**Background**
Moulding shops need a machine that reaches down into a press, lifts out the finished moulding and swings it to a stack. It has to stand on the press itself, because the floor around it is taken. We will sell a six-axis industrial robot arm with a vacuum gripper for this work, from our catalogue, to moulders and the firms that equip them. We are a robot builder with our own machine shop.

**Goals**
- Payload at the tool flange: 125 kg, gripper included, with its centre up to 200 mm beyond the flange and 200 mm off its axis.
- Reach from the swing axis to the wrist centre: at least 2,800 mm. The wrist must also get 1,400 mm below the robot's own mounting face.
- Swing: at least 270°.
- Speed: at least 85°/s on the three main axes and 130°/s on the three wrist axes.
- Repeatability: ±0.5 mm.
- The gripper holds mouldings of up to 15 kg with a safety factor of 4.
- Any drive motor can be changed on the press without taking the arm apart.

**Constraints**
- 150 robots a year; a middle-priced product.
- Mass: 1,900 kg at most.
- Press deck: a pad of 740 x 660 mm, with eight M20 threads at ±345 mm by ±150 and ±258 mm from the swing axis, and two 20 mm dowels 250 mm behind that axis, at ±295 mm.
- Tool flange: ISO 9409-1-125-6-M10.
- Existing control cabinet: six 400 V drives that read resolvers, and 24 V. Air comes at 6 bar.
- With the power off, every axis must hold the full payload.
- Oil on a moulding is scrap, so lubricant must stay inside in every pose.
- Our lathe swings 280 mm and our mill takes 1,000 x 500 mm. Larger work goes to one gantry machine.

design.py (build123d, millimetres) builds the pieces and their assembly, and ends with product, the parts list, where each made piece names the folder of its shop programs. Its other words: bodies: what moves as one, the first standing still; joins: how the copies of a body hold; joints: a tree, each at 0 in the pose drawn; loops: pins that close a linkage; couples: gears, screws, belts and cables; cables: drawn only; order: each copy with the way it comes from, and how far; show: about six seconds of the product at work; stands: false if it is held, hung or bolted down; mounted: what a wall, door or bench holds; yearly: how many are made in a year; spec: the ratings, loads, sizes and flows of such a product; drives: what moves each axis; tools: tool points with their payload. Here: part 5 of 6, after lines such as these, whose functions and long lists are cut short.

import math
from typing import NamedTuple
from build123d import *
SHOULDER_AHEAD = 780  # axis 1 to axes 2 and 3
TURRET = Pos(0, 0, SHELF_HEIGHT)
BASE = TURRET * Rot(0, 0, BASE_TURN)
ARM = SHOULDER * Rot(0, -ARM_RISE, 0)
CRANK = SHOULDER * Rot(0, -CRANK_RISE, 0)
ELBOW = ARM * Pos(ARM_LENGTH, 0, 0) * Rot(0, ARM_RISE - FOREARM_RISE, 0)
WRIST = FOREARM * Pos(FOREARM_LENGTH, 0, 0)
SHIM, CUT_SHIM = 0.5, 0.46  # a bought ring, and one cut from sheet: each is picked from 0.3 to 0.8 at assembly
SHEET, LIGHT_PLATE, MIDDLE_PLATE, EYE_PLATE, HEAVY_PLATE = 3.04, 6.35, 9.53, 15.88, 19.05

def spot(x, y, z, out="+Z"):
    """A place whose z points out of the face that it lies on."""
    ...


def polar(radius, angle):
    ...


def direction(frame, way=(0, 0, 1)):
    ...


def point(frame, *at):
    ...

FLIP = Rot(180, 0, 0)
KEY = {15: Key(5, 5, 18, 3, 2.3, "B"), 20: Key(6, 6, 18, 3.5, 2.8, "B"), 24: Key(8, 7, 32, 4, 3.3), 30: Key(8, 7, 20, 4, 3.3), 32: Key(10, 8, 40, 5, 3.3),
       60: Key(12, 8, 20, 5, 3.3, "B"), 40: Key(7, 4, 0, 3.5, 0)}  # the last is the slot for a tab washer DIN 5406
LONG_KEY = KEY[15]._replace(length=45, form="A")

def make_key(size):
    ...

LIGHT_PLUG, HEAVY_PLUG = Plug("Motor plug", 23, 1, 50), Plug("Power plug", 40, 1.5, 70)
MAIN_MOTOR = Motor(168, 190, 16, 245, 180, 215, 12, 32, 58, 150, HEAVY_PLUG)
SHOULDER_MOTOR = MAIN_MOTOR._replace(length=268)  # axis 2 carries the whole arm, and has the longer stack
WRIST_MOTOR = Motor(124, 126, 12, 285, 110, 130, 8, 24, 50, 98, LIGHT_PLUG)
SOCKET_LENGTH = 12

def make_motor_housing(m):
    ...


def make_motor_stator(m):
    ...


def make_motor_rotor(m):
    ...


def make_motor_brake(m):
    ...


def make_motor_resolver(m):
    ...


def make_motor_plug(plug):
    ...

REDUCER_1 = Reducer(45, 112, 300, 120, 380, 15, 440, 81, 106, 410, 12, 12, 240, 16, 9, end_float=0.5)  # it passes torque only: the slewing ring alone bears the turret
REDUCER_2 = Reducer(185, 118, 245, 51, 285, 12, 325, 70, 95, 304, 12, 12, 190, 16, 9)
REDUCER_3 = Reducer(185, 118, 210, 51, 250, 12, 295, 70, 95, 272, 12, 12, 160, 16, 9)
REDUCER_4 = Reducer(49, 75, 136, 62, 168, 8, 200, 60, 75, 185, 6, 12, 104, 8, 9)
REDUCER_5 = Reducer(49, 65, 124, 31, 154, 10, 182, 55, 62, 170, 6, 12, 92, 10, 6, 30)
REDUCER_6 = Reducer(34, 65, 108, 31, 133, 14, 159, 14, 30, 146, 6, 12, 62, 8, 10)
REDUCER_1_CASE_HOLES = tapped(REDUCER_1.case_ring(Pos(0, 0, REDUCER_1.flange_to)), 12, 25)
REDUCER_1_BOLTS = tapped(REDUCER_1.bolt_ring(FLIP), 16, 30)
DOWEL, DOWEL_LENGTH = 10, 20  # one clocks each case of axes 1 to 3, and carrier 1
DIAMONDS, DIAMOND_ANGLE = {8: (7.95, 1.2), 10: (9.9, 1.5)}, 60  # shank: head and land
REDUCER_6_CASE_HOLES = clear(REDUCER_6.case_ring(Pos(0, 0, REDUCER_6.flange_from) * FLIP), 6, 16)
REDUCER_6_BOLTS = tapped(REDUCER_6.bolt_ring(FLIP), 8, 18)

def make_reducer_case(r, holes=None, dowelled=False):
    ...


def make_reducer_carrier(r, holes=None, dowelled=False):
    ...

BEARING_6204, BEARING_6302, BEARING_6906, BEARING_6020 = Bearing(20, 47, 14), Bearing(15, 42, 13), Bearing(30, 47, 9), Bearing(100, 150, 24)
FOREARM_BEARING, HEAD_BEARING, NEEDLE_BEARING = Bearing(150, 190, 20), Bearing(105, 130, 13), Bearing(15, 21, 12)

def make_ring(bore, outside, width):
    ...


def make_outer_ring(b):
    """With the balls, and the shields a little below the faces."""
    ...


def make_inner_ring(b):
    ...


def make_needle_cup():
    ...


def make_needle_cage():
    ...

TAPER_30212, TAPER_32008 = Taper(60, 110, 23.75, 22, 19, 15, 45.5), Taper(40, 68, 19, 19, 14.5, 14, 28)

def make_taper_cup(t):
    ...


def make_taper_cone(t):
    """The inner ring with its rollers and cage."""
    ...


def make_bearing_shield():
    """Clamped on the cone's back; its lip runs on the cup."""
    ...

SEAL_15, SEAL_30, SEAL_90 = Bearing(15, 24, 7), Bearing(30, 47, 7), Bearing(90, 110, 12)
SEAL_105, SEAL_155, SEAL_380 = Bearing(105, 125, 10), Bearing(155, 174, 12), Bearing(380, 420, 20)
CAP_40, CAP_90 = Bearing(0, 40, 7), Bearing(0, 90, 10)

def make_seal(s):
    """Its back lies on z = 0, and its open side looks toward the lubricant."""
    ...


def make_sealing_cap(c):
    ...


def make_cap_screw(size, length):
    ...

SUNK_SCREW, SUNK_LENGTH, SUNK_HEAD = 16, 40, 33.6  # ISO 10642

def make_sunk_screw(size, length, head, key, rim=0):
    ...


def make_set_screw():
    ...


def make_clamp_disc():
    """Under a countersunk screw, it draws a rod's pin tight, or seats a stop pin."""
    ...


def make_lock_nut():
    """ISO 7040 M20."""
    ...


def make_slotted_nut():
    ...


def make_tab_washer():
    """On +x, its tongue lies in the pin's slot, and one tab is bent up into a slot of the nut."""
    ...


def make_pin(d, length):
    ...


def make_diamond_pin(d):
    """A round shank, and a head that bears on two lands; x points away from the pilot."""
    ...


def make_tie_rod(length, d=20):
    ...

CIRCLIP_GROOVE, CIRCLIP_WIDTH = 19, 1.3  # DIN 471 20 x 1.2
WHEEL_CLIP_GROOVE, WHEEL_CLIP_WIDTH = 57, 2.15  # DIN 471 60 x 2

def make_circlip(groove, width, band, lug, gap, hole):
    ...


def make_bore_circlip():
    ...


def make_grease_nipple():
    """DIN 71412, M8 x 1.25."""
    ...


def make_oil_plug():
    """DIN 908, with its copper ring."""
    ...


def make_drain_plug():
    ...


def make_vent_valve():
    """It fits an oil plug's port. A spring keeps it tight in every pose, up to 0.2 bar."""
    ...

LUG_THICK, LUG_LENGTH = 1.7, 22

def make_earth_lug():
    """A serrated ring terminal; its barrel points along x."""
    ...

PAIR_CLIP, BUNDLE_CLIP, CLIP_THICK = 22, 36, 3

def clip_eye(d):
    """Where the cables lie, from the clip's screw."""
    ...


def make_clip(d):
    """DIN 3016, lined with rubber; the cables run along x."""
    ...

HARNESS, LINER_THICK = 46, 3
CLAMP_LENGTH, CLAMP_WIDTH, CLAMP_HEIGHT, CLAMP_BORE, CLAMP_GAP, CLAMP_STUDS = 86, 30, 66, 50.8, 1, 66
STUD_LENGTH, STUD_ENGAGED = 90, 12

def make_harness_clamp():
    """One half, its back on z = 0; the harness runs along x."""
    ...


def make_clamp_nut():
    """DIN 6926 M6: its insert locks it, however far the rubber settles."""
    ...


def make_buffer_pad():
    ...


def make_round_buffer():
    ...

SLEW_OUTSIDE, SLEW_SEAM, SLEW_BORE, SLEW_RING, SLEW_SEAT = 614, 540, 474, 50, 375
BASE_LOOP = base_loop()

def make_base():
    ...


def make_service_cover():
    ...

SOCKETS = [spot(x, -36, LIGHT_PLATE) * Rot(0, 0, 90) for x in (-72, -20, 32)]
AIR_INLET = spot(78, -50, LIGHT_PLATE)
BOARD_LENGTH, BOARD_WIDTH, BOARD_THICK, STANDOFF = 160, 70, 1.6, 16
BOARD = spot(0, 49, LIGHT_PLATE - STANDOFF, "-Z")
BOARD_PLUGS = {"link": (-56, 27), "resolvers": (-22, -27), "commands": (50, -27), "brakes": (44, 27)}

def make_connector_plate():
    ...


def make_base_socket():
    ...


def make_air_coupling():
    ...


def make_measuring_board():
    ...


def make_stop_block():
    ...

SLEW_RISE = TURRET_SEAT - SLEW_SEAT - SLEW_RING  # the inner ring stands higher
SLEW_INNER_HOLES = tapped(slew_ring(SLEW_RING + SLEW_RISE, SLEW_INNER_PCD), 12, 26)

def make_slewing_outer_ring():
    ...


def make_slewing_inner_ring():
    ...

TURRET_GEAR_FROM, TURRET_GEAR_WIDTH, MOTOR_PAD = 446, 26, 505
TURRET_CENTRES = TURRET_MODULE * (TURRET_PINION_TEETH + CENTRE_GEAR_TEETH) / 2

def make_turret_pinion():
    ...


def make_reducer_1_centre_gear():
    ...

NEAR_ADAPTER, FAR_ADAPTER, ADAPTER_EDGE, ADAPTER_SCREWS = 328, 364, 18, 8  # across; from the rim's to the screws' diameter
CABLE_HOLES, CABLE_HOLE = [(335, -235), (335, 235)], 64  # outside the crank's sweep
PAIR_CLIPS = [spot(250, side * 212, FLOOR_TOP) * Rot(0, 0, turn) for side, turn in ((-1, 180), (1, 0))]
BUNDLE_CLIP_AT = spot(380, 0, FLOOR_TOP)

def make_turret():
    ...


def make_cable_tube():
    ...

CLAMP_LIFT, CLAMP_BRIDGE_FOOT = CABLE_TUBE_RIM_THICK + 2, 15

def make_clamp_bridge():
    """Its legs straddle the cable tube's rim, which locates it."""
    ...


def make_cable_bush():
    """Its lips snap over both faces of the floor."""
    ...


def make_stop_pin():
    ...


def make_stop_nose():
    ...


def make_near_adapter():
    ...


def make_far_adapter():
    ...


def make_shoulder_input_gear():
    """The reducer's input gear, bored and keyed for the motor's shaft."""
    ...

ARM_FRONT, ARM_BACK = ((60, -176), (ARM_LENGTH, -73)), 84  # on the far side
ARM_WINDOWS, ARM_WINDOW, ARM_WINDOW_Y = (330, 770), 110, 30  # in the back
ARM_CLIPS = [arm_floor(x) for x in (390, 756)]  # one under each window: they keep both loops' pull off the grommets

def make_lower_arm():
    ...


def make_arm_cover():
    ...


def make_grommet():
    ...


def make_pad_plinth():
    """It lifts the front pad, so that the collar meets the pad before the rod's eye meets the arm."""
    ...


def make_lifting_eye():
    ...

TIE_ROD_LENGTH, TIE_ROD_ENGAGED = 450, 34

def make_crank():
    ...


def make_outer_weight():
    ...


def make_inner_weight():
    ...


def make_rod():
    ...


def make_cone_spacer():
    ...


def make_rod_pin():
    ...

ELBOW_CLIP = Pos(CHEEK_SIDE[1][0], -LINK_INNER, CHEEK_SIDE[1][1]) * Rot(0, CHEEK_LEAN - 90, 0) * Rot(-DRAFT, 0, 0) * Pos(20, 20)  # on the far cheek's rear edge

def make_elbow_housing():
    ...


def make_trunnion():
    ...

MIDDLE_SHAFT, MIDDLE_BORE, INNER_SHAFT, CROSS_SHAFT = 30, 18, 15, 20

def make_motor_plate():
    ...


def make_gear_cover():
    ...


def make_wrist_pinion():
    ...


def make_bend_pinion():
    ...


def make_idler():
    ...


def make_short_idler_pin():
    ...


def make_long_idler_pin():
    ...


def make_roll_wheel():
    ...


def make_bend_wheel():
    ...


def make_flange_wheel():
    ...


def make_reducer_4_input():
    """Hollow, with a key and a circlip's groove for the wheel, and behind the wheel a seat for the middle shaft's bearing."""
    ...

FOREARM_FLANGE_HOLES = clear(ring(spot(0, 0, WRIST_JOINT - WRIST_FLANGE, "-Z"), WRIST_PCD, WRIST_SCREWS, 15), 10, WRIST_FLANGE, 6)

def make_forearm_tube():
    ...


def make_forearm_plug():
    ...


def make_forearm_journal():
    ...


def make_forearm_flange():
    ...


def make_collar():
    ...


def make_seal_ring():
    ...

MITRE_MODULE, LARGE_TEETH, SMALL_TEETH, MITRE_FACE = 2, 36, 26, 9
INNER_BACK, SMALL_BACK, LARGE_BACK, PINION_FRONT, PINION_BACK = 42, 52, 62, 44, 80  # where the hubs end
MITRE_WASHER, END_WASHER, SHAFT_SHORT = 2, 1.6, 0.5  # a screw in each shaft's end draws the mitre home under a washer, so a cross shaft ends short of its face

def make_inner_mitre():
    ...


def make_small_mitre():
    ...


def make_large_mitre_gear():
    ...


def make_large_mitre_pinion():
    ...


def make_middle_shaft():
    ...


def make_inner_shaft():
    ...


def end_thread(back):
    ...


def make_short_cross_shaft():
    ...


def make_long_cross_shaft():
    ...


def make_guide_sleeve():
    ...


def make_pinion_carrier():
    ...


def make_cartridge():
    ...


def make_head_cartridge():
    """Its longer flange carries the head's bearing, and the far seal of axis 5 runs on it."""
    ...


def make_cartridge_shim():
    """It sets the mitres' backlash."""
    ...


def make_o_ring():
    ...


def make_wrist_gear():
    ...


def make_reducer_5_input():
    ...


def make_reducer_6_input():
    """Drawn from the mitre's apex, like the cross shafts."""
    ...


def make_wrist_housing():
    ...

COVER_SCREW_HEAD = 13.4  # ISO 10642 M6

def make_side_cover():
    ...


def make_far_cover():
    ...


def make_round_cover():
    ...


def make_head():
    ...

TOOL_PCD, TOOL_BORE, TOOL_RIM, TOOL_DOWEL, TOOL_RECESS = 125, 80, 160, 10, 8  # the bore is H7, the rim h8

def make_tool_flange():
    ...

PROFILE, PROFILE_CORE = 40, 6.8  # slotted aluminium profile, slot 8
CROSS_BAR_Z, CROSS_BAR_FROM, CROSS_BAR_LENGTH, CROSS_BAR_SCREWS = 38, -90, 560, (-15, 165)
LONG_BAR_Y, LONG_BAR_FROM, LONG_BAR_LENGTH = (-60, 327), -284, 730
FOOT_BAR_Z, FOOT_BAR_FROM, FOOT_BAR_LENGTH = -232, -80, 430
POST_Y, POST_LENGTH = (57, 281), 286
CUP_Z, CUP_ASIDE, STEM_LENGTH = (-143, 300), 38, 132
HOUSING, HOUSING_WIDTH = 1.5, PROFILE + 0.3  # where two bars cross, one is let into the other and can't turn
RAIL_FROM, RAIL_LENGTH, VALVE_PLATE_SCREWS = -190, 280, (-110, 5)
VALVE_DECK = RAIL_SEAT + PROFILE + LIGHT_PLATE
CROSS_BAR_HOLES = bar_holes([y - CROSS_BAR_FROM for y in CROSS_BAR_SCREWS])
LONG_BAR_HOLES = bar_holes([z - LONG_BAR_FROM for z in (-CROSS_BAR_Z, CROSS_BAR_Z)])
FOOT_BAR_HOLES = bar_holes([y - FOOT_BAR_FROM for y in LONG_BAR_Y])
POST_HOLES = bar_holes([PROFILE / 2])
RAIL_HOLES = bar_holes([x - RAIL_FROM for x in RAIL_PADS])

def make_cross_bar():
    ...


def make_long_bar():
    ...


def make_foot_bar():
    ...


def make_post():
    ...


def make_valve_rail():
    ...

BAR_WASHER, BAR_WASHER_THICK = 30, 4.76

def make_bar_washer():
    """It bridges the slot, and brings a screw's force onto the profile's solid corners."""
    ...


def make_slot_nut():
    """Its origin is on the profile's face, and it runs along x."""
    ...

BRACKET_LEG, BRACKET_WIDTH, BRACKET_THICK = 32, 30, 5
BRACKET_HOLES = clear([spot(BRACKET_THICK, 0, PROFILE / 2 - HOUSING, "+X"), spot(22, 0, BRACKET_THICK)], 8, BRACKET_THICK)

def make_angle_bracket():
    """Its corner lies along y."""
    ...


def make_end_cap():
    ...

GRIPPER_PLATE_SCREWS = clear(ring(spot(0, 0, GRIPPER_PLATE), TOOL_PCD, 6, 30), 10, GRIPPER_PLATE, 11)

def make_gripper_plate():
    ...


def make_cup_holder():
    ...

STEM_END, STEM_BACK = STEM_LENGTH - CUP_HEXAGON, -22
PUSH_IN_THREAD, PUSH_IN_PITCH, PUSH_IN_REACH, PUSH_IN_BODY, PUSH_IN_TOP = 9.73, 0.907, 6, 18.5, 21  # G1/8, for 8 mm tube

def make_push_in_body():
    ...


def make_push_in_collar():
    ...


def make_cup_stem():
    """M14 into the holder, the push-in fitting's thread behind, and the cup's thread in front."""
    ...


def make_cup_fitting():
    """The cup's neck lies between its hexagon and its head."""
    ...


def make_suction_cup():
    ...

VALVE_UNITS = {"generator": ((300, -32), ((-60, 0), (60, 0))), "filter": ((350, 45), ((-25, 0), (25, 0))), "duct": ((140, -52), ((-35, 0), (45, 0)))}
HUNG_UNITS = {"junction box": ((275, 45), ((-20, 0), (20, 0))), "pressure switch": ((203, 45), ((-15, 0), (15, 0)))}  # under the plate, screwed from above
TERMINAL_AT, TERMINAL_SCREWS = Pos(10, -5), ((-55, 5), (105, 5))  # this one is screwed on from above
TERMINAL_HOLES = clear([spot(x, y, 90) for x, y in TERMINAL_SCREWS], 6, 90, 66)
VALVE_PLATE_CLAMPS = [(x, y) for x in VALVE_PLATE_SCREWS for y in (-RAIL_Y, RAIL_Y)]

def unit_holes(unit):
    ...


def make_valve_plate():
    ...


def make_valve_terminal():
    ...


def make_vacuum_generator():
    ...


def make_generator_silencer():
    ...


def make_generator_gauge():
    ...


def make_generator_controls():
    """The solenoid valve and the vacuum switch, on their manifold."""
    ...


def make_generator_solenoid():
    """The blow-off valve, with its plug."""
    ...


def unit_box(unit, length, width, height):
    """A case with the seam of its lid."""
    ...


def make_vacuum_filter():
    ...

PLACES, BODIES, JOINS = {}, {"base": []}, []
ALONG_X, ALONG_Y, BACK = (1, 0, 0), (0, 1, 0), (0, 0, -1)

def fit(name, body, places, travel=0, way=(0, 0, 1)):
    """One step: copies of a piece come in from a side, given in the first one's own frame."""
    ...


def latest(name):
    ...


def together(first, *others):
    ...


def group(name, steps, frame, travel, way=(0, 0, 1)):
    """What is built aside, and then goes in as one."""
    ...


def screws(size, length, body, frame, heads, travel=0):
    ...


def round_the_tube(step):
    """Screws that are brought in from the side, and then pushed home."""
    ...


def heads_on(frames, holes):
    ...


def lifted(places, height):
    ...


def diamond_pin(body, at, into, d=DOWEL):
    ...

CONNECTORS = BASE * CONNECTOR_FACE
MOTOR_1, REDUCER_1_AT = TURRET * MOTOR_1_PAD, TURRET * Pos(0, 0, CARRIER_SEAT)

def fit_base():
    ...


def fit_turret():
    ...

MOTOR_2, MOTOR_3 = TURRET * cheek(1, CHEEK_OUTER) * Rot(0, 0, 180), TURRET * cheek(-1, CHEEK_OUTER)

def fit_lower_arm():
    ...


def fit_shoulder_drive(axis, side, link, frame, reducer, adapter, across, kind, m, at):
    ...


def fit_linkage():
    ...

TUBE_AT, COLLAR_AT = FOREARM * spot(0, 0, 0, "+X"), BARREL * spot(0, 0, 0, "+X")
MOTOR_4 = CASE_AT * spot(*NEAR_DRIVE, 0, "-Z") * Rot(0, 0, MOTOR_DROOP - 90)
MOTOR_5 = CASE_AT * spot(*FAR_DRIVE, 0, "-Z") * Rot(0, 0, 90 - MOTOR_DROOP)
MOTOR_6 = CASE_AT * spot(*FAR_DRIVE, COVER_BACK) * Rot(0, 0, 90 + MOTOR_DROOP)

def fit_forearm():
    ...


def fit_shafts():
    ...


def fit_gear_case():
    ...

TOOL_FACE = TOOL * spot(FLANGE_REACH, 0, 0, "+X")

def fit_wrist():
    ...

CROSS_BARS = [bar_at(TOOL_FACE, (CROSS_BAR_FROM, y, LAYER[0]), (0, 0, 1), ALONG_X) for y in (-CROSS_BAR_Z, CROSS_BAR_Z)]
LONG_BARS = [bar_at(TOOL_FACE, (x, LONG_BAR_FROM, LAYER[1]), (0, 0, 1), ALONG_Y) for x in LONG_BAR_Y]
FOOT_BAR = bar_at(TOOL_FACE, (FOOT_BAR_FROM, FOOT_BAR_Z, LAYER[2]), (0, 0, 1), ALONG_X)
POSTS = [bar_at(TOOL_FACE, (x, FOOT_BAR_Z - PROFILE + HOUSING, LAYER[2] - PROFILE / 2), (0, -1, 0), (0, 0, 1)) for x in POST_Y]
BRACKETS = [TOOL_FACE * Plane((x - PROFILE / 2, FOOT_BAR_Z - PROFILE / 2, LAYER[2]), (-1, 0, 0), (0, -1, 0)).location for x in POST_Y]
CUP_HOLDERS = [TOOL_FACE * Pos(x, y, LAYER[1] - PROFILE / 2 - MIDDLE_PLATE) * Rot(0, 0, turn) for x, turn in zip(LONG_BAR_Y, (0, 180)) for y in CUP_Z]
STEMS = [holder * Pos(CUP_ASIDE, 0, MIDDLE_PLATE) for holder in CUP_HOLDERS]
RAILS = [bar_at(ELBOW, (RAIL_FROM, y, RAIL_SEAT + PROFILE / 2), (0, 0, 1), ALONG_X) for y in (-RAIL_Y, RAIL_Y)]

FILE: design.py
DECK = ELBOW * Pos(0, 0, VALVE_DECK)
TERMINAL = DECK * TERMINAL_AT
UNITS = {unit: DECK * Pos(*at) for unit, (at, _) in VALVE_UNITS.items()} | {unit: DECK * Pos(*at, -LIGHT_PLATE) * FLIP for unit, (at, _) in HUNG_UNITS.items()}


def slot_nuts(body, bar, places, travel):
    """Nuts that slide into their slots from the bar's end."""
    return fit("Slot nut", body, [Plane(at.position, direction(bar), direction(at)).location for at in places], travel, ALONG_X)


def bar_screws(length, body, places):
    return [fit("Bar washer", body, places, 10), screws(8, length, body, Location(), lifted(places, BAR_WASHER_THICK))]


def fit_gripper():
    long_heads, foot_heads, post_heads = heads_on(LONG_BARS, LONG_BAR_HOLES), heads_on([FOOT_BAR], FOOT_BAR_HOLES), heads_on(POSTS, POST_HOLES)
    steps = [
        diamond_pin("tool", TOOL_FACE * Pos(TOOL_PCD / 2, 0), "Tool flange", TOOL_DOWEL),
        fit("Gripper plate", "tool", TOOL_FACE, 15),
        screws(10, 25, "tool", TOOL_FACE, GRIPPER_PLATE_SCREWS.heads),
        fit("Cross bar", "tool", CROSS_BARS, 10, ALONG_X),
        slot_nuts("tool", CROSS_BARS[0], lifted(long_heads, HOUSING - PROFILE), CROSS_BAR_LENGTH),
        *bar_screws(60, "tool", heads_on(CROSS_BARS, CROSS_BAR_HOLES)),
    ]
    for k, bar in enumerate(LONG_BARS):
        holders = CUP_HOLDERS[2 * k:2 * k + 2]
        cups = [step for stem in STEMS[2 * k:2 * k + 2] for step in (
            fit("Cup stem", "tool", stem, 45), together(*[fit(part, "tool", stem * Pos(0, 0, STEM_LENGTH), 15) for part in ("Cup fitting", "Suction cup")]),
            together(*[fit(part, "tool", stem * Pos(0, 0, STEM_BACK) * FLIP, 10) for part in ("Push-in body", "Push-in collar")]))]
        steps += group(f"long bar {k + 1}", [
            fit("Long bar", "tool", bar),
            slot_nuts("tool", bar, [foot_heads[k] * Pos(0, 0, HOUSING - PROFILE), *[at * FLIP for at in lifted(holders, MIDDLE_PLATE)]], LONG_BAR_LENGTH),
            fit("Cup holder", "tool", holders, 10, BACK),
            screws(8, 20, "tool", Location(), [at * FLIP for at in holders]),
            *cups], TOOL_FACE, 100)
    on_posts, on_foot = ([bracket * head for bracket in BRACKETS] for head in BRACKET_HOLES.heads)
    steps += [
        *bar_screws(55, "tool", long_heads),
        *group("foot", [fit("Foot bar", "tool", FOOT_BAR), slot_nuts("tool", FOOT_BAR, lifted(post_heads, HOUSING - PROFILE) + lifted(on_foot, -BRACKET_THICK), FOOT_BAR_LENGTH),
                        fit("Post", "tool", POSTS, 10, ALONG_X), *bar_screws(55, "tool", post_heads), slot_nuts("tool", POSTS[0], lifted(on_posts, -BRACKET_THICK), POST_LENGTH),
                        fit("Angle bracket", "tool", BRACKETS, 10, ALONG_X), *[screws(8, 16, "tool", Location(), heads) for heads in (on_posts, on_foot)]], TOOL_FACE, 20),
        *bar_screws(55, "tool", foot_heads),
    ]
    for name, length in (("Cross bar", CROSS_BAR_LENGTH), ("Long bar", LONG_BAR_LENGTH), ("Foot bar", FOOT_BAR_LENGTH), ("Post", None)):
        for k, bar in enumerate(PLACES[name]):
            for end in [bar * FLIP] + ([bar * Pos(0, 0, length)] if length else []):
                steps.append(fit("End cap", "tool", end, 10))
                JOINS.append([latest("End cap"), f"{name}-{k + 1}", "press"])
    return steps


def fit_valves():
    clamps = [DECK * Pos(x, y) for x, y in VALVE_PLATE_CLAMPS]
    heads = lambda units: [UNITS[unit] * hole * Pos(0, 0, LIGHT_PLATE) for unit in units for hole in unit_holes(unit).places]
    return [
        fit("Valve rail", "upper arm", RAILS, 10, ALONG_X),
        slot_nuts("upper arm", RAILS[0], lifted(clamps, -LIGHT_PLATE), RAIL_LENGTH),
        *bar_screws(60, "upper arm", heads_on(RAILS, RAIL_HOLES)),
        *group("valves", [
            fit("Valve plate", "upper arm", DECK * Pos(0, 0, -LIGHT_PLATE)),
            together(fit("Vacuum generator", "upper arm", UNITS["generator"], 10),
                     *[fit(f"Generator {part}", "upper arm", UNITS["generator"]) for part in ("silencer", "gauge", "controls", "solenoid")]),
            *[fit(piece, "upper arm", UNITS[unit], 10) for piece, unit in (
                ("Vacuum filter", "filter"), ("Cable duct", "duct"), ("Junction box", "junction box"), ("Pressure switch", "pressure switch"))],
            *[screws(6, 16, "upper arm", Location(), heads(units)) for units in (VALVE_UNITS, HUNG_UNITS)]], DECK, 20),
        screws(8, 18, "upper arm", Location(), clamps),
        fit("Valve terminal", "upper arm", TERMINAL, 20),
        screws(6, 30, "upper arm", TERMINAL, TERMINAL_HOLES.heads, 100),
    ]


ORDER = [
    *fit_base(),
    *fit_turret(),
    *group("lower arm", fit_lower_arm(), CRANK, 500, ALONG_X),
    *fit_shoulder_drive(2, 1, "lower arm", ARM, REDUCER_2, "Far adapter", FAR_ADAPTER, "Shoulder", SHOULDER_MOTOR, MOTOR_2),
    *fit_shoulder_drive(3, -1, "crank", CRANK, REDUCER_3, "Near adapter", NEAR_ADAPTER, "Main", MAIN_MOTOR, MOTOR_3),
    *fit_linkage(),
    *fit_forearm(),
    *fit_shafts(),
    *fit_gear_case(),
    *group("wrist", fit_wrist(), WRIST, 300, ALONG_X),
    *round_the_tube(screws(10, 30, "forearm", TUBE_AT, FOREARM_FLANGE_HOLES.heads, 40)),
    *fit_gripper(),
    *fit_valves(),
]


# ================================================================ harness and hoses
FRAMES = {"base": BASE, "turret": TURRET, "lower arm": ARM, "upper arm": ELBOW, "forearm": WRIST}
CABLE, EARTH_WIRE, GREEN_HOSE, BLUE_TUBE = "black rubber", "#9ab52e plastic", "#2f8f86 plastic", "#2f56d0 plastic"
LANES = [polar(23, 40 * k) for k in range(9)] + [polar(8.5, 72 * k + 20) for k in range(5)]  # side by side, in the grommets
# Through axis 1, ten lanes lie at these angles along the harness's rim, round four in its core
RIM_LANES, CORE_LANES = {0: 0, 3: 39, 1: 76, 13: 106, 2: 141, 5: 188, 7: 235, 11: 270, 4: 293, 6: 321}, {8: 8, 9: 98, 12: 188, 10: 278}
CREST_RADIUS = 60  # over the upper clamp, where the leads part and lie still
ROBOT_CABLE = "screened PUR robot cable, rated for torsion of +/-360 deg/m and moving bends of 7.5 diameters"
ROBOT_HOSE = "PUR air hose for robots, 10 bar, rated for torsion of +/-360 deg/m"
BUNDLE = {0: (0, 0)} | {lane: polar(11.8, 360 * k / 7) for k, lane in enumerate((1, 9, 3, 10, 4, 6, 8))}  # the same lanes, drawn together in their clip


def on(body, *at, way=None):
    return body, Vector(point(FRAMES[body], *at)), way and Vector(direction(FRAMES[body], way))


def leaving(body, at, sense=1):
    """A lead's end in a plug or port."""
    return body, at.position, Vector(direction(at)) * sense


def lead(d, finish, *ways, **more):
    """Where no direction is given, it runs smoothly from the point before to the next."""
    return {"d": d, "finish": finish, **more, "through": [[body, list(at), list((way or ways[k + 1][1] - ways[k - 1][1]).normalized())] for k, (body, at, way) in enumerate(ways)]}


def up_the_base(lane, d, source, heading=0):
    """From its socket through the lower clamp, round the loop, up the tube and through the upper clamp, over which it bends to its heading."""
    x, y = polar((HARNESS - d) / 2, RIM_LANES[lane]) if lane in RIM_LANES else polar(d / math.sqrt(2), CORE_LANES[lane])
    through = lambda body, at, z=0: on(body, *point(at, x, y, z), way=direction(at))
    top = Pos(0, 0, MOTOR_PAD + CLAMP_LIFT + CLAMP_WIDTH)
    crest = top * Rot(0, 0, heading) * Pos(CREST_RADIUS, 0, CREST_RADIUS) * Rot(0, 90, -heading)
    return [leaving("base", source, -1), through("base", BASE_LOOP[-1], -CLAMP_WIDTH), *[through("base", at) for at in BASE_LOOP[::-1]],
            through("turret", top, -CLAMP_WIDTH), through("turret", top), through("turret", crest)]


def to_motor_1(lane, k):
    x = -TURRET_CENTRES - 17 + 34 * k
    return [on("turret", x + 65, -135 + 15 * k, 545, way=(-1, -0.2 * k, 0))]


def to_shoulder(side, k):
    x, y = CABLE_HOLES[side > 0]
    clip = point(PAIR_CLIPS[side > 0] * Pos(0, 4 - 10.5 * k), *clip_eye(PAIR_CLIP))
    return [on("turret", 45 + 20 * k, side * 105, 590), on("turret", 120 + 20 * k, side * (205 - 8 * k), 575), on("turret", *clip, way=ALONG_X), on("turret", x - 5, y + side * (20 * k - 10), 552, way=(0.7, 0, -1)),
            on("turret", 450, side * (262 + 8 * k), 440 + 25 * (side < 0) - 14 * k), on("turret", 610, side * 330, 440 + 15 * (side < 0) - 14 * k),
            on("turret", 745 + 30 * k, side * 345, 520 - 10 * k), on("turret", SHOULDER_AHEAD - 17 + 34 * k, side * 335, 585)]


def up_the_arm(lane):
    """From clip to clip. At either end of their axes' ranges, the shoulder's and the elbow's loops still have 50 mm of slack and more."""
    a, b = LANES[lane]
    y, (aside, up) = ARM_WINDOW_Y + b, BUNDLE[lane]
    low, high = ARM_WINDOWS
    clip = lambda body, at: on(body, *point(at * Pos(0, aside, up), *clip_eye(BUNDLE_CLIP)), way=direction(at, ALONG_X))
    return [on("turret", 170, y + aside, 545 + up, way=ALONG_X),  # down in the neck, under the weights' sweep
            on("turret", 275, y + aside, 585 + up, way=(1, 0, 0.2)), clip("turret", BUNDLE_CLIP_AT),
            *[on("turret", x + dx * up, y, z + dz * up) for x, z, dx, dz in ((500, 597, 0, 1), (558, 670, -1, 0), (495, 745, 0, -1), (388, 768, 0, -1), (370, 860, 1, 0),
                                                                             (450, 945, 0, -1), (565, 950, 0, -1))],
            on("lower arm", 50, y, 215 + a), on("lower arm", 230, y, 150 + a),
            on("lower arm", low + a, y, ARM_BACK + 40, way=(0.15, 0, -1)), on("lower arm", low + a + 4, y, ARM_BACK - 20, way=BACK),
            on("lower arm", low + a, y, -50), clip("lower arm", ARM_CLIPS[0]), clip("lower arm", ARM_CLIPS[1]), on("lower arm", high + 35 - a, y, -10),
            on("lower arm", high - a, y, ARM_BACK - 20, way=(0, 0, 1)), on("lower arm", high - a, y, ARM_BACK + 30, way=(0, 0, 1)),
            on("upper arm", -155 - up, 105 + aside, -275), on("upper arm", -170 - up, 220 + aside, -195), on("upper arm", -122 - up, 205 + aside, -70), clip("upper arm", ELBOW_CLIP)]


def to_wrist_motor(axis, k):
    points = {4: [(-150, 170, 55), (-260, 40, 45), (-350, -70, 45), (-378 + 18 * k, -170, 74), (-300, -232 - 10 * k, 70 + 10 * k),
                  (-215, -235 - 10 * k, 14), (-168, -240 - 10 * k, 75), (-222, -250 - 10 * k, 95), (-215, -250, 150 - 25 * k)],
              5: [(-150, 230, 62), (-215, 258 + 8 * k, 95), (-205, 252, 135 + 30 * k)],
              6: [(-170, 212, 62), (-330, 265, 60), (-470, 275, 150 - 35 * k)]}[axis]
    return [on("upper arm", *at) for at in points]


def harness():
    main, power, signal = (CONNECTORS * at * Pos(0, 0, -14) for at in SOCKETS)
    air = CONNECTORS * AIR_INLET * Pos(0, 0, -16)
    leads = []
    for axis, at, m, body, lanes in ((1, MOTOR_1, MAIN_MOTOR, "turret", (5, 12)), (2, MOTOR_2, SHOULDER_MOTOR, "turret", (2, 13)), (3, MOTOR_3, MAIN_MOTOR, "turret", (7, 11)),
                                     (4, MOTOR_4, WRIST_MOTOR, "upper arm", (6, 8)), (5, MOTOR_5, WRIST_MOTOR, "upper arm", (1, 9)), (6, MOTOR_6, WRIST_MOTOR, "upper arm", (3, 10))):
        for k, (lane, source, d) in enumerate(zip(lanes, (main if axis < 3 else power, signal), (11 if m is WRIST_MOTOR else 13, 8))):
            middle = to_motor_1(lane, k) if axis == 1 else to_shoulder(5 - 2 * axis, k) if axis < 4 else up_the_arm(lane) + to_wrist_motor(axis, k)
            leads.append(lead(d, CABLE, *up_the_base(lane, d, source * Pos(13 * axis - 45.5, 0), {1: -100, 2: 70, 3: -65}.get(axis, 0)), *middle,
                              leaving(body, at * m.sockets[k] * Pos(0, 0, m.plugs[k].length), -1), bought=ROBOT_CABLE))
    for lane, d, source, y in ((0, 12, air, -12), (4, 7, signal * Pos(0, 10), 14)):  # air and valve cable, round the far motor
        leads.append(lead(d, CABLE, *up_the_base(lane, d, source), *up_the_arm(lane), on("upper arm", -125 + y, 250, 62), on("upper arm", -160 + y, 305, 150),
                          on("upper arm", -215 + y, 190, 350), on("upper arm", -220, 40 + y, 415), leaving("upper arm", TERMINAL * spot(-125, y + 5, 24, "-X"), -1),
                          bought=ROBOT_HOSE if source is air else ROBOT_CABLE))
    board = CONNECTORS * BOARD
    inside, outside, on_base = (lug * spot(LUG_LENGTH, 0, 3.5, "+X") for lug in PLACES["Earth lug"])
    leads += [lead(5, EARTH_WIRE, leaving("base", inside), on("base", -320, -40, 140), leaving("base", power * Pos(-32, -10))),
              lead(5, EARTH_WIRE, leaving("base", outside), on("base", -378, -122, 290), leaving("base", on_base, -1))]
    return leads + [lead(9, CABLE, leaving("base", board * Pos(x, y, 11)), on("base", -290, -x, 200), leaving("base", socket * Pos(along, -10), 1))
                    for (x, y), socket, along in zip(BOARD_PLUGS.values(), (signal, signal, signal, power), (-20, 0, 20, 0))]


def hoses():
    generator = UNITS["generator"]
    feeds = [lead(8, GREEN_HOSE, leaving("upper arm", TERMINAL * spot(-125, y, 68, "-X")), on("upper arm", -200, y, 500), on("upper arm", -60, y, 555),
                  leaving("upper arm", generator * spot(-140, y / 2, 165, "-X"), -1)) for y in (-18, 10)]
    switch = lead(5, CABLE, leaving("upper arm", TERMINAL * spot(145, 0, 68, "+X")), on("upper arm", 200, 25, 530), on("upper arm", 310, 10, 590),
                  leaving("upper arm", generator * spot(68, 0, 177, "-X"), -1))
    suction = lead(12, BLUE_TUBE, leaving("upper arm", generator * spot(-45, 28, 28, "+Y")), leaving("upper arm", UNITS["filter"] * spot(-45, 0, 28, "-X"), -1))
    box, guard = UNITS["junction box"], UNITS["pressure switch"]
    wiring = [lead(6, CABLE, leaving("upper arm", box * spot(40, 0, 24, "+X")), on("upper arm", 490, 50, 350), on("upper arm", 572, 50, 378), on("upper arm", 530, 5, 432),
                   leaving("upper arm", generator * spot(136, -12, 52, "+X"), -1)),
              lead(6, CABLE, leaving("upper arm", TERMINAL * spot(145, 25, 24, "+X")), on("upper arm", 250, 105, 400), leaving("upper arm", box * spot(15, -30, 24, "-Y"), -1)),
              lead(5, CABLE, leaving("upper arm", guard * spot(12, -22, 18, "-Y")), on("upper arm", 235, 95, 360), leaving("upper arm", box * spot(-20, -30, 24, "-Y"), -1)),
              lead(6, BLUE_TUBE, leaving("upper arm", TERMINAL * spot(120, 35, 24, "+Y")), on("upper arm", 160, 100, 395), leaving("upper arm", guard * spot(-12, -22, 18, "-Y"), -1))]
    knot = (-60, -90, -210)  # here four push-in unions, tied together, join the green hoses to the blue ones; they are left undrawn
    # Each line hangs in a loop, which pays out as axes 4 to 6 wind it round the wrist
    tails = [[(-100, -70, -270), (-60, -20, -390), (30, -50, -350), (60, -110, -240), (-50, -175, -130), (-100, -185, -20), (-130, -175, 105), (-190, -70, 195)],
             [(-40, -55, -310), (0, -20, -385), (-45, -45, -425), (-100, -85, -345), (-70, -130, -235), (30, -160, -160), (180, -170, -20), (195, -100, 100)],
             [(-50, 0, -320), (-30, 100, -390), (50, 150, -360), (50, 170, -230), (130, 215, -190), (80, 215, -60), (-30, 260, -100), (-30, 320, -200), (160, 290, 20)],
             [(-65, 10, -315), (-45, 115, -385), (35, 170, -355), (35, 190, -225), (115, 235, -185), (65, 235, -55), (-90, 250, 20), (-200, 290, 100)]]
    lines = []
    for k, (stem, tail) in enumerate(zip((STEMS[1], STEMS[0], STEMS[2], STEMS[3]), tails)):
        a, b = polar(6, 90 * k)
        tie = on("forearm", knot[0], knot[1] + a, knot[2] + b, way=(0.5, 0.2, -1))
        lines += [lead(8, GREEN_HOSE, leaving("upper arm", UNITS["filter"] * spot(160, a, 28 + b, "+X")), on("upper arm", 680, a - 60, 410 + b), on("upper arm", 890, a - 130, 320 + b),
                       on("forearm", -310, a - 165, b - 80), on("forearm", -170, a - 160, b - 165), tie),
                  lead(8, BLUE_TUBE, tie, *[on("forearm", *at) for at in tail], leaving("tool", stem * Pos(0, 0, STEM_BACK - PUSH_IN_TOP) * FLIP, -1))]
    return [*feeds, switch, suction, *wiring, *lines]


def placed(name, piece):
    return [at * piece for at in PLACES[name]]


if __name__ == "__main__":
    assembly = Compound(children=[
        *placed("Base", make_base()),  # Base
        *placed("Seal 90", make_seal(SEAL_90)),  # Seal 90
        *placed("Seal 380", make_seal(SEAL_380)),  # Seal 380
        *placed("Drain plug", make_drain_plug()),  # Drain plug
        *placed("Reducer 1 carrier", make_reducer_carrier(REDUCER_1, REDUCER_1_BOLTS, dowelled=True)),  # Reducer 1 carrier
        *placed("Reducer 1 case", make_reducer_case(REDUCER_1, REDUCER_1_CASE_HOLES, dowelled=True)),  # Reducer 1 case
        *placed("Reducer 1 centre gear", make_reducer_1_centre_gear()),  # Reducer 1 centre gear
        *placed("Slewing outer ring", make_slewing_outer_ring()),  # Slewing outer ring
        *placed("Slewing inner ring", make_slewing_inner_ring()),  # Slewing inner ring
        *placed("Stop block", make_stop_block()),  # Stop block
        *placed("Service cover", make_service_cover()),  # Service cover
        *placed("Connector plate", make_connector_plate()),  # Connector plate
        *placed("Standoff", make_ring(3, 4.2, STANDOFF)),  # Standoff
        *placed("Base socket", make_base_socket()),  # Base socket
        *placed("Air coupling", make_air_coupling()),  # Air coupling
        *placed("Earth lug", make_earth_lug()),  # Earth lug
        *placed("Measuring board", make_measuring_board()),  # Measuring board
        *placed("Turret", make_turret()),  # Turret
        *placed("Diamond pin 10", make_diamond_pin(DOWEL)),  # Diamond pin 10
        *placed("Clamp disc", make_clamp_disc()),  # Clamp disc
        *placed("Sunk screw", make_sunk_screw(SUNK_SCREW, SUNK_LENGTH, SUNK_HEAD, key=10, rim=1.5)),  # Sunk screw
        *placed("Stop pin", make_stop_pin()),  # Stop pin
        *placed("Stop nose", make_stop_nose()),  # Stop nose
        *placed("Round buffer", make_round_buffer()),  # Round buffer
        *placed("Cable tube", make_cable_tube()),  # Cable tube
        *placed("Clamp bridge", make_clamp_bridge()),  # Clamp bridge
        *placed("Clamp stud", make_tie_rod(STUD_LENGTH, 6)),  # Clamp stud
        *placed("Clamp nut", make_clamp_nut()),  # Clamp nut
        *placed("Harness clamp", make_harness_clamp()),  # Harness clamp
        *placed("Clamp liner", make_ring(HARNESS, HARNESS + 2 * LINER_THICK, CLAMP_WIDTH)),  # Clamp liner
        *placed("Main motor housing", make_motor_housing(MAIN_MOTOR)),  # Main motor housing
        *placed("Main motor stator", make_motor_stator(MAIN_MOTOR)),  # Main motor stator
        *placed("Main motor brake", make_motor_brake(MAIN_MOTOR)),  # Main motor brake
        *placed("Main motor resolver", make_motor_resolver(MAIN_MOTOR)),  # Main motor resolver
        *placed("Main motor rotor", make_motor_rotor(MAIN_MOTOR)),  # Main motor rotor
        *placed("Turret pinion", make_turret_pinion()),  # Turret pinion
        *placed("Set screw", make_set_screw()),  # Set screw
        *placed("Power plug", make_motor_plug(HEAVY_PLUG)),  # Power plug
        *placed("Motor plug", make_motor_plug(LIGHT_PLUG)),  # Motor plug
        *placed("Oil plug", make_oil_plug()),  # Oil plug
        *placed("Vent valve", make_vent_valve()),  # Vent valve
        *placed("Cable bush", make_cable_bush()),  # Cable bush
        *placed("Pair clip", make_clip(PAIR_CLIP)),  # Pair clip
        *placed("Bundle clip", make_clip(BUNDLE_CLIP)),  # Bundle clip
        *placed("Lower arm", make_lower_arm()),  # Lower arm
        *placed("Sealing cap 90", make_sealing_cap(CAP_90)),  # Sealing cap 90
        *placed("Elbow bearing cup", make_taper_cup(TAPER_30212)),  # Elbow bearing cup
        *placed("Elbow bearing cone", make_taper_cone(TAPER_30212)),  # Elbow bearing cone

        *placed("Arm cover", make_arm_cover()),  # Arm cover
        *placed("Grommet", make_grommet()),  # Grommet
        *placed("Pad plinth", make_pad_plinth()),  # Pad plinth
        *placed("Buffer pad", make_buffer_pad()),  # Buffer pad
        *placed("Lifting eye", make_lifting_eye()),  # Lifting eye
        *placed("Crank bearing outer ring", make_outer_ring(BEARING_6020)),  # Crank bearing outer ring
        *placed("Crank bearing inner ring", make_inner_ring(BEARING_6020)),  # Crank bearing inner ring
        *placed("Crank", make_crank()),  # Crank
        *placed("Rod pin", make_rod_pin()),  # Rod pin
        *placed("Reducer 2 case", make_reducer_case(REDUCER_2, dowelled=True)),  # Reducer 2 case
        *placed("Reducer 2 carrier", make_reducer_carrier(REDUCER_2)),  # Reducer 2 carrier
        *placed("Reducer 2 input gear", make_shoulder_input_gear()),  # Reducer 2 input gear
        *placed("Far adapter", make_far_adapter()),  # Far adapter
        *placed("Shoulder motor housing", make_motor_housing(SHOULDER_MOTOR)),  # Shoulder motor housing
        *placed("Shoulder motor stator", make_motor_stator(SHOULDER_MOTOR)),  # Shoulder motor stator
        *placed("Shoulder motor brake", make_motor_brake(SHOULDER_MOTOR)),  # Shoulder motor brake
        *placed("Shoulder motor resolver", make_motor_resolver(SHOULDER_MOTOR)),  # Shoulder motor resolver
        *placed("Shoulder motor rotor", make_motor_rotor(SHOULDER_MOTOR)),  # Shoulder motor rotor
        *placed("Reducer 3 case", make_reducer_case(REDUCER_3, dowelled=True)),  # Reducer 3 case
        *placed("Reducer 3 carrier", make_reducer_carrier(REDUCER_3)),  # Reducer 3 carrier
        *placed("Reducer 3 input gear", make_shoulder_input_gear()),  # Reducer 3 input gear
        *placed("Near adapter", make_near_adapter()),  # Near adapter
        *placed("Rod", make_rod()),  # Rod
        *placed("Cone spacer", make_cone_spacer()),  # Cone spacer
        *placed("Rod bearing cup", make_taper_cup(TAPER_32008)),  # Rod bearing cup
        *placed("Rod bearing cone", make_taper_cone(TAPER_32008)),  # Rod bearing cone
        *placed("Elbow housing", make_elbow_housing()),  # Elbow housing
        *placed("Trunnion shim", make_ring(60.2, 75, SHIM)),  # Trunnion shim
        *placed("Trunnion", make_trunnion()),  # Trunnion
        *placed("Grease nipple", make_grease_nipple()),  # Grease nipple
        *placed("Bearing shield", make_bearing_shield()),  # Bearing shield
        *placed("Tab washer", make_tab_washer()),  # Tab washer
        *placed("Slotted nut", make_slotted_nut()),  # Slotted nut
        *placed("Washer M20", make_ring(21, 37, 3)),  # Washer M20
        *placed("Lock nut", make_lock_nut()),  # Lock nut
        *placed("Outer weight", make_outer_weight()),  # Outer weight
        *placed("Tie rod", make_tie_rod(TIE_ROD_LENGTH)),  # Tie rod
        *placed("Inner weight", make_inner_weight()),  # Inner weight
        *placed("Forearm tube", make_forearm_tube()),  # Forearm tube
        *placed("Forearm journal", make_forearm_journal()),  # Forearm journal
        *placed("Forearm plug", make_forearm_plug()),  # Forearm plug
        *placed("Forearm flange", make_forearm_flange()),  # Forearm flange
        *placed("Collar", make_collar()),  # Collar
        *placed("Seal 155", make_seal(SEAL_155)),  # Seal 155
        *placed("Seal ring", make_seal_ring()),  # Seal ring
        *placed("Forearm bearing outer ring", make_outer_ring(FOREARM_BEARING)),  # Forearm bearing outer ring
        *placed("Forearm bearing inner ring", make_inner_ring(FOREARM_BEARING)),  # Forearm bearing inner ring
        *placed("Reducer 4 case", make_reducer_case(REDUCER_4)),  # Reducer 4 case
        *placed("Reducer 4 carrier", make_reducer_carrier(REDUCER_4)),  # Reducer 4 carrier
        *placed("Reducer 4 input", make_reducer_4_input()),  # Reducer 4 input
        *placed("Seal 30", make_seal(SEAL_30)),  # Seal 30
        *placed("Dowel 8x20", make_pin(8, 20)),  # Dowel 8x20
        *placed("Diamond pin 8", make_diamond_pin(8)),  # Diamond pin 8
        *placed("Motor plate", make_motor_plate()),  # Motor plate
        *placed("Wrist motor housing", make_motor_housing(WRIST_MOTOR)),  # Wrist motor housing
        *placed("Wrist motor stator", make_motor_stator(WRIST_MOTOR)),  # Wrist motor stator
        *placed("Wrist motor brake", make_motor_brake(WRIST_MOTOR)),  # Wrist motor brake
        *placed("Wrist motor resolver", make_motor_resolver(WRIST_MOTOR)),  # Wrist motor resolver
        *placed("Wrist motor rotor", make_motor_rotor(WRIST_MOTOR)),  # Wrist motor rotor
        *placed("Wrist pinion", make_wrist_pinion()),  # Wrist pinion
        *placed("Bend pinion", make_bend_pinion()),  # Bend pinion
        *placed("Roll wheel", make_roll_wheel()),  # Roll wheel
        *placed("Short idler pin", make_short_idler_pin()),  # Short idler pin
        *placed("Long idler pin", make_long_idler_pin()),  # Long idler pin
        *placed("Idler", make_idler()),  # Idler
        *placed("Bore circlip", make_bore_circlip()),  # Bore circlip
        *placed("Carrier shim", make_ring(90, 109.8, SHIM)),  # Carrier shim
        *placed("Middle shaft", make_middle_shaft()),  # Middle shaft
        *placed("Key 8x20", make_key(KEY[MIDDLE_SHAFT])),  # Key 8x20
        *placed("Large mitre pinion", make_large_mitre_pinion()),  # Large mitre pinion
        *placed("Pinion carrier", make_pinion_carrier()),  # Pinion carrier
        *placed("O-ring", make_o_ring()),  # O-ring
        *placed("Bearing 6906 outer ring", make_outer_ring(BEARING_6906)),  # Bearing 6906 outer ring
        *placed("Bearing 6906 inner ring", make_inner_ring(BEARING_6906)),  # Bearing 6906 inner ring
        *placed("Bend wheel", make_bend_wheel()),  # Bend wheel
        *placed("Bearing 6302 outer ring", make_outer_ring(BEARING_6302)),  # Bearing 6302 outer ring
        *placed("Bearing 6302 inner ring", make_inner_ring(BEARING_6302)),  # Bearing 6302 inner ring
        *placed("Inner shaft", make_inner_shaft()),  # Inner shaft
        *placed("Seal 15", make_seal(SEAL_15)),  # Seal 15
        *placed("Guide sleeve", make_guide_sleeve()),  # Guide sleeve
        *placed("Needle cup", make_needle_cup()),  # Needle cup
        *placed("Needle cage", make_needle_cage()),  # Needle cage
        *placed("Thrust washer", make_ring(INNER_SHAFT + 0.2, 26, PINION_FRONT - INNER_BACK - 0.03)),  # Thrust washer
        *placed("Key 5x18", make_key(KEY[INNER_SHAFT])),  # Key 5x18
        *placed("Key 5x45", make_key(LONG_KEY)),  # Key 5x45
        *placed("Key 6x18", make_key(KEY[CROSS_SHAFT])),  # Key 6x18
        *placed("Inner mitre", make_inner_mitre()),  # Inner mitre
        *placed("Small mitre", make_small_mitre()),  # Small mitre
        *placed("Flange wheel", make_flange_wheel()),  # Flange wheel
        *placed("Shaft shim", make_ring(15.1, 21, 2 * SHIM)),  # Shaft shim
        *placed("Large washer", make_ring(6.4, 18, END_WASHER)),  # Large washer
        *placed("Gear cover", make_gear_cover()),  # Gear cover
        *placed("Wrist housing", make_wrist_housing()),  # Wrist housing
        *placed("Head", make_head()),  # Head
        *placed("Reducer 6 case", make_reducer_case(REDUCER_6, REDUCER_6_CASE_HOLES)),  # Reducer 6 case
        *placed("Reducer 6 carrier", make_reducer_carrier(REDUCER_6, REDUCER_6_BOLTS)),  # Reducer 6 carrier
        *placed("Reducer 6 input", make_reducer_6_input()),  # Reducer 6 input
        *placed("Reducer 5 case", make_reducer_case(REDUCER_5)),  # Reducer 5 case
        *placed("Reducer 5 carrier", make_reducer_carrier(REDUCER_5)),  # Reducer 5 carrier
        *placed("Reducer 5 input", make_reducer_5_input()),  # Reducer 5 input
        *placed("Cartridge", make_cartridge()),  # Cartridge
        *placed("Head cartridge", make_head_cartridge()),  # Head cartridge
        *placed("Bearing 6204 outer ring", make_outer_ring(BEARING_6204)),  # Bearing 6204 outer ring
        *placed("Bearing 6204 inner ring", make_inner_ring(BEARING_6204)),  # Bearing 6204 inner ring
        *placed("Long cross shaft", make_long_cross_shaft()),  # Long cross shaft
        *placed("Cartridge shim", make_cartridge_shim()),  # Cartridge shim
        *placed("Seal 105", make_seal(SEAL_105)),  # Seal 105
        *placed("Head bearing outer ring", make_outer_ring(HEAD_BEARING)),  # Head bearing outer ring
        *placed("Head bearing inner ring", make_inner_ring(HEAD_BEARING)),  # Head bearing inner ring
        *placed("Short cross shaft", make_short_cross_shaft()),  # Short cross shaft
        *placed("Large mitre gear", make_large_mitre_gear()),  # Large mitre gear
        *placed("Wrist gear", make_wrist_gear()),  # Wrist gear
        *placed("Circlip", make_circlip(CIRCLIP_GROOVE, CIRCLIP_WIDTH, band=2.6, lug=4, gap=3.6, hole=2)),  # Circlip
        *placed("Wheel circlip", make_circlip(WHEEL_CLIP_GROOVE, WHEEL_CLIP_WIDTH, band=5.8, lug=7.4, gap=6, hole=2.5)),  # Wheel circlip
        *placed("Mitre washer", make_ring(8.4, 24, MITRE_WASHER)),  # Mitre washer
        *placed("Far cover", make_far_cover()),  # Far cover
        *placed("Side cover", make_side_cover()),  # Side cover
        *placed("Cover screw", make_sunk_screw(6, 16, COVER_SCREW_HEAD, key=4)),  # Cover screw
        *placed("Round cover", make_round_cover()),  # Round cover
        *placed("Tool flange", make_tool_flange()),  # Tool flange
        *placed("Sealing cap 40", make_sealing_cap(CAP_40)),  # Sealing cap 40
        *placed("Gripper plate", make_gripper_plate()),  # Gripper plate
        *placed("Cross bar", make_cross_bar()),  # Cross bar
        *placed("Slot nut", make_slot_nut()),  # Slot nut
        *placed("Bar washer", make_bar_washer()),  # Bar washer
        *placed("Cup stem", make_cup_stem()),  # Cup stem
        *placed("Cup fitting", make_cup_fitting()),  # Cup fitting
        *placed("Suction cup", make_suction_cup()),  # Suction cup
        *placed("Push-in body", make_push_in_body()),  # Push-in body
        *placed("Push-in collar", make_push_in_collar()),  # Push-in collar
        *placed("Long bar", make_long_bar()),  # Long bar
        *placed("Cup holder", make_cup_holder()),  # Cup holder
        *placed("Foot bar", make_foot_bar()),  # Foot bar
        *placed("Post", make_post()),  # Post
        *placed("Angle bracket", make_angle_bracket()),  # Angle bracket
        *placed("End cap", make_end_cap()),  # End cap
        *placed("Valve rail", make_valve_rail()),  # Valve rail
        *placed("Valve plate", make_valve_plate()),  # Valve plate
        *placed("Vacuum generator", make_vacuum_generator()),  # Vacuum generator
        *placed("Generator silencer", make_generator_silencer()),  # Generator silencer
        *placed("Generator gauge", make_generator_gauge()),  # Generator gauge
        *placed("Generator controls", make_generator_controls()),  # Generator controls
        *placed("Generator solenoid", make_generator_solenoid()),  # Generator solenoid
        *placed("Vacuum filter", make_vacuum_filter()),  # Vacuum filter
        *placed("Cable duct", unit_box("duct", 130, 30, 36)),  # Cable duct
        *placed("Junction box", unit_box("junction box", 80, 60, 52)),  # Junction box
        *placed("Pressure switch", unit_box("pressure switch", 56, 44, 36)),  # Pressure switch
        *placed("Valve terminal", make_valve_terminal()),  # Valve terminal
        *placed("Screw M3x8", make_cap_screw(3, 8)),  # Screw M3x8
        *placed("Screw M4x10", make_cap_screw(4, 10)),  # Screw M4x10
        *placed("Screw M5x16", make_cap_screw(5, 16)),  # Screw M5x16
        *placed("Screw M5x35", make_cap_screw(5, 35)),  # Screw M5x35
        *placed("Screw M6x8", make_cap_screw(6, 8)),  # Screw M6x8
        *placed("Screw M6x10", make_cap_screw(6, 10)),  # Screw M6x10
        *placed("Screw M6x12", make_cap_screw(6, 12)),  # Screw M6x12
        *placed("Screw M6x16", make_cap_screw(6, 16)),  # Screw M6x16
        *placed("Screw M6x20", make_cap_screw(6, 20)),  # Screw M6x20
        *placed("Screw M6x25", make_cap_screw(6, 25)),  # Screw M6x25
        *placed("Screw M6x30", make_cap_screw(6, 30)),  # Screw M6x30
        *placed("Screw M8x16", make_cap_screw(8, 16)),  # Screw M8x16
        *placed("Screw M8x18", make_cap_screw(8, 18)),  # Screw M8x18
        *placed("Screw M8x20", make_cap_screw(8, 20)),  # Screw M8x20
        *placed("Screw M8x25", make_cap_screw(8, 25)),  # Screw M8x25
        *placed("Screw M8x30", make_cap_screw(8, 30)),  # Screw M8x30
        *placed("Screw M8x35", make_cap_screw(8, 35)),  # Screw M8x35
        *placed("Screw M8x55", make_cap_screw(8, 55)),  # Screw M8x55
        *placed("Screw M8x60", make_cap_screw(8, 60)),  # Screw M8x60
        *placed("Screw M8x80", make_cap_screw(8, 80)),  # Screw M8x80
        *placed("Screw M10x25", make_cap_screw(10, 25)),  # Screw M10x25
        *placed("Screw M10x30", make_cap_screw(10, 30)),  # Screw M10x30
        *placed("Screw M10x65", make_cap_screw(10, 65)),  # Screw M10x65
        *placed("Screw M12x35", make_cap_screw(12, 35)),  # Screw M12x35
        *placed("Screw M12x45", make_cap_screw(12, 45)),  # Screw M12x45
        *placed("Screw M12x55", make_cap_screw(12, 55)),  # Screw M12x55
        *placed("Screw M16x35", make_cap_screw(16, 35)),  # Screw M16x35
        *placed("Screw M16x45", make_cap_screw(16, 45)),  # Screw M16x45
        *placed("Screw M16x130", make_cap_screw(16, 130)),  # Screw M16x130
    ])


# ================================================================ the product
RED, STEEL, BLACK = "#b3202c paint", "steel", "black paint"
IRON, DUCTILE, CAST_ALLOY, S355, ALLOY = "cast iron", "ductile iron", "aluminium A356", "structural steel S355", "aluminium 6061-T6"
GEAR_STEEL, PIN_STEEL, SHAFT_STEEL, PROFILE_ALLOY = "case-hardening steel 16MnCr5", "alloy steel 42CrMo4", "hardened shaft steel", "aluminium 6063-T6"

MADE = {
    (IRON, RED): ["Base", "Outer weight", "Inner weight"],
    (DUCTILE, RED): ["Turret", "Lower arm", "Crank", "Rod", "Wrist housing", "Head", "Stop block"],
    (CAST_ALLOY, RED): ["Elbow housing", "Gear cover"],
    (S355, RED): ["Stop pin", "Near adapter", "Far adapter", "Arm cover", "Pad plinth", "Lifting eye",
                  "Forearm tube", "Forearm plug", "Forearm journal", "Forearm flange", "Seal ring"],
    (ALLOY, RED): ["Connector plate", "Service cover", "Collar", "Motor plate", "Side cover", "Far cover", "Round cover"],
    (PIN_STEEL, RED): ["Trunnion", "Rod pin", "Clamp disc"],
    (PIN_STEEL, STEEL): ["Short cross shaft", "Long cross shaft", "Short idler pin", "Long idler pin", "Cone spacer"],
    (GEAR_STEEL, STEEL): ["Turret pinion", "Wrist pinion", "Bend pinion", "Idler", "Roll wheel", "Bend wheel", "Flange wheel", "Wrist gear"],
    (SHAFT_STEEL, STEEL): ["Middle shaft", "Inner shaft"],
    (S355, STEEL): ["Cable tube", "Cartridge", "Head cartridge", "Cartridge shim"],
    (ALLOY, "aluminium"): ["Pinion carrier", "Cup holder", "Valve plate"],
    ("phosphor bronze", "bronze"): ["Guide sleeve"],
    ("steel C45", "blackened steel"): ["Tool flange"],
    (S355, "blackened steel"): ["Bar washer"],
    (ALLOY, BLACK): ["Gripper plate"],
    (PROFILE_ALLOY, BLACK): ["Cross bar", "Long bar", "Foot bar", "Post"],
    (PROFILE_ALLOY, "aluminium"): ["Valve rail"],
    ("FR4", "green plastic"): ["Measuring board"],
    (S355, "zinc steel"): ["Clamp bridge"],
}


def female(holes):
    return [{"male": False, "d": holes.d, "pitch": holes.pitch, "from": point(at, 0, 0, 0), "to": point(at, 0, 0, -holes.depth)} for at in holes.places]


def thread(male, d, pitch, at, start, end):
    return {"male": male, "d": d, "pitch": pitch, "from": point(at, 0, 0, start), "to": point(at, 0, 0, end)}


def bought(name, grams, material=STEEL, finish=None, threads=()):
    return {"bought": name, "grams": grams, "material": material, "finish": finish or material, **({"threads": list(threads)} if threads else {})}


def motor_parts(kind, m, name, grams):
    sockets = [thread(True, plug.thread, plug.pitch, at, 0, SOCKET_LENGTH) for at, plug in zip(m.sockets, m.plugs)]
    return {f"{kind} motor housing": bought(name, grams[0], "aluminium", BLACK, sockets), f"{kind} motor stator": bought(name, grams[1], finish="copper"),
            **{f"{kind} motor {part}": bought(name, mass) for part, mass in zip(("rotor", "brake", "resolver"), grams[2:])}}


def reducer_parts(axis, r, drive, grams, case=None, carrier=None, shaft=None):
    name = f"cycloidal reducer {r.ratio}:1 {'without main bearings' if r.end_float else 'with main bearings and output seal'}, {r.flange} x {r.length}"
    return {f"Reducer {axis} case": bought(name, grams[0], threads=female(case) if case else ()),
            f"Reducer {axis} carrier": bought(name, grams[1], threads=female(carrier) if carrier else ()),
            f"Reducer {axis} {drive}": bought(name, grams[2], threads=female(shaft) if shaft else ())}


def rings(piece, kind, b, outer, inner, parts=("outer ring", "inner ring")):
    name = f"{kind}, {b.bore} x {b.outside} x {b.width}"
    return {f"{piece} {part}": bought(name, grams) for part, grams in zip(parts, (outer, inner))}


SLEWING_RING = f"four-point slewing ring {SLEW_BORE} x {SLEW_OUTSIDE} x {SLEW_RING + SLEW_RISE}, sealed"
CUP = "deep bellows suction cup 80 x 54, silicone, on a brass fitting G1/4, 170 N at -0.6 bar"
PUSH_IN = "push-in pneumatic fitting G1/8, 8 mm tube, straight, 10 bar"
GENERATOR = "multi-stage vacuum generator with solenoid valve 24 V 2 W, vacuum switch, gauge and silencer"
BOUGHT = {
    **motor_parts("Main", MAIN_MOTOR, "brushless servo motor 30 Nm, 80 at peak, 3000 rpm 600 V, with 24 V brake of 48 Nm, resolver and shaft seal", (7000, 7500, 4800, 3800, 180)),
    **motor_parts("Shoulder", SHOULDER_MOTOR, "brushless servo motor 40 Nm, 105 at peak, 3000 rpm 600 V, with 24 V brake of 60 Nm, resolver and shaft seal", (7700, 9600, 6000, 3800, 180)),
    **motor_parts("Wrist", WRIST_MOTOR, "brushless servo motor 6.5 Nm, 20 at peak, 3000 rpm 600 V, with 24 V brake of 12 Nm, resolver and shaft seal", (5500, 4200, 2700, 1900, 180)),
    **{plug.piece: bought(f"circular plug M{plug.thread}, keyed, 630 V {amps} A", grams, "zinc", "nickel", [thread(False, plug.thread, plug.pitch, Location(), 2, SOCKET_LENGTH)])
       for plug, amps, grams in ((LIGHT_PLUG, 30, 75), (HEAVY_PLUG, 70, 330))},
    **reducer_parts(1, REDUCER_1, "centre gear", (36000, 42000, 9500), REDUCER_1_CASE_HOLES, REDUCER_1_BOLTS),
    **reducer_parts(2, REDUCER_2, "input gear", (16500, 30000, 1400)),
    **reducer_parts(3, REDUCER_3, "input gear", (14500, 22000, 1400)),
    **reducer_parts(4, REDUCER_4, "input", (4700, 5200, 1700)),
    **reducer_parts(5, REDUCER_5, "input", (3000, 4500, 360)),
    **reducer_parts(6, REDUCER_6, "input", (2500, 3500, 560), carrier=REDUCER_6_BOLTS, shaft=end_thread(SMALL_BACK)),
    "Slewing outer ring": bought(SLEWING_RING, 23500),
    "Slewing inner ring": bought(SLEWING_RING, 21500, threads=female(SLEW_INNER_HOLES)),
    **rings("Elbow bearing", "taper roller bearing 30212", TAPER_30212, 290, 590, ("cup", "cone")),
    **rings("Rod bearing", "taper roller bearing 32008", TAPER_32008, 95, 180, ("cup", "cone")),
    **rings("Crank bearing", "ball bearing 6020-2RS, clearance C4", BEARING_6020, 850, 400),
    **rings("Forearm bearing", "ball bearing 61830-2RS", FOREARM_BEARING, 800, 400),
    **rings("Head bearing", "ball bearing 61821-2RS", HEAD_BEARING, 250, 110),
    **rings("Bearing 6906", "ball bearing 6906-2RS, clearance C3", BEARING_6906, 33, 17),
    **rings("Bearing 6302", "ball bearing 6302-2RS", BEARING_6302, 60, 24),
    **rings("Needle", "needle roller bearing with drawn cup", NEEDLE_BEARING, 6, 5, ("cup", "cage")),
    "Bearing 6204 outer ring": {"bought": "BEARING 6204"},
    "Bearing 6204 inner ring": {"bought": "BEARING 6204"},
    "Seal 15": bought("rotary shaft seal 15 x 24 x 7, type A, nbr", 4, "rubber", "black rubber"),
    "Seal 30": bought("rotary shaft seal 30 x 47 x 7, type A, nbr", 15, "rubber", "black rubber"),
    "Seal 90": bought("rotary shaft seal 90 x 110 x 12, type A, nbr", 83, "rubber", "black rubber"),
    "Seal 105": bought("rotary shaft seal 105 x 125 x 10, type A, nbr", 80, "rubber", "black rubber"),
    "Seal 155": bought("rotary shaft seal 155 x 174 x 12, type A, nbr", 130, "rubber", "black rubber"),
    "Seal 380": bought("rotary shaft seal 380 x 420 x 20, type A, nbr", 950, "rubber", "black rubber"),
    "Sealing cap 40": bought("sealing cap 40 x 7, nbr on steel", 11, "rubber", "black rubber"),
    "Sealing cap 90": bought("sealing cap 90 x 10, nbr on steel", 55, "rubber", "black rubber"),
    "Inner mitre": bought(f"mitre gear module {MITRE_MODULE}, {SMALL_TEETH} teeth, hardened, ground bore {INNER_SHAFT} with keyway", 140),
    "Small mitre": bought(f"mitre gear module {MITRE_MODULE}, {SMALL_TEETH} teeth, hardened, ground bore {CROSS_SHAFT} with keyway", 185),
    "Large mitre gear": bought(f"mitre gear module {MITRE_MODULE}, {LARGE_TEETH} teeth, hardened, ground bore {CROSS_SHAFT} with keyway", 350),
    "Large mitre pinion": bought(f"mitre gear module {MITRE_MODULE}, {LARGE_TEETH} teeth, hardened, ground bore {MIDDLE_SHAFT} with keyway", 480),
    "Diamond pin 8": bought(f"diamond locating pin, hardened, shank 8 p6, head {DIAMONDS[8][0]}, {DOWEL_LENGTH} long", 6),
    "Diamond pin 10": bought(f"diamond locating pin, hardened, shank {DOWEL} p6, head {DIAMONDS[DOWEL][0]}, {DOWEL_LENGTH} long", 9.4),
    "Key 5x18": bought("parallel key DIN6885 B 5 x 5 x 18, steel C45", 3.5),
    "Key 5x45": bought("parallel key DIN6885 A 5 x 5 x 45, steel C45", 8.6),
    "Key 6x18": bought("parallel key DIN6885 B 6 x 6 x 18, steel C45", 5),
    "Key 8x20": bought("parallel key DIN6885 A 8 x 7 x 20, steel C45", 8),
    "Circlip": {**bought("shaft circlip DIN 471 20 x 1.2, groove 19 x 1.3", 1.3, "spring steel", "blackened steel"), "flexible": True},
    "Bore circlip": {**bought("bore circlip DIN 472 47 x 1.75, groove 49.5 x 1.85", 7, "spring steel", "blackened steel"), "flexible": True},
    "Thrust washer": bought("thrust washer 15 x 26 x 2, sintered bronze", 5, "bronze"),
    "Wheel circlip": {**bought("shaft circlip DIN 471 60 x 2, groove 57 x 2.15", 13, "spring steel", "blackened steel"), "flexible": True},
    "Mitre washer": bought("large or penny washer ISO7093 M8, 24 x 2, zinc steel", 6.2, finish="zinc steel"),
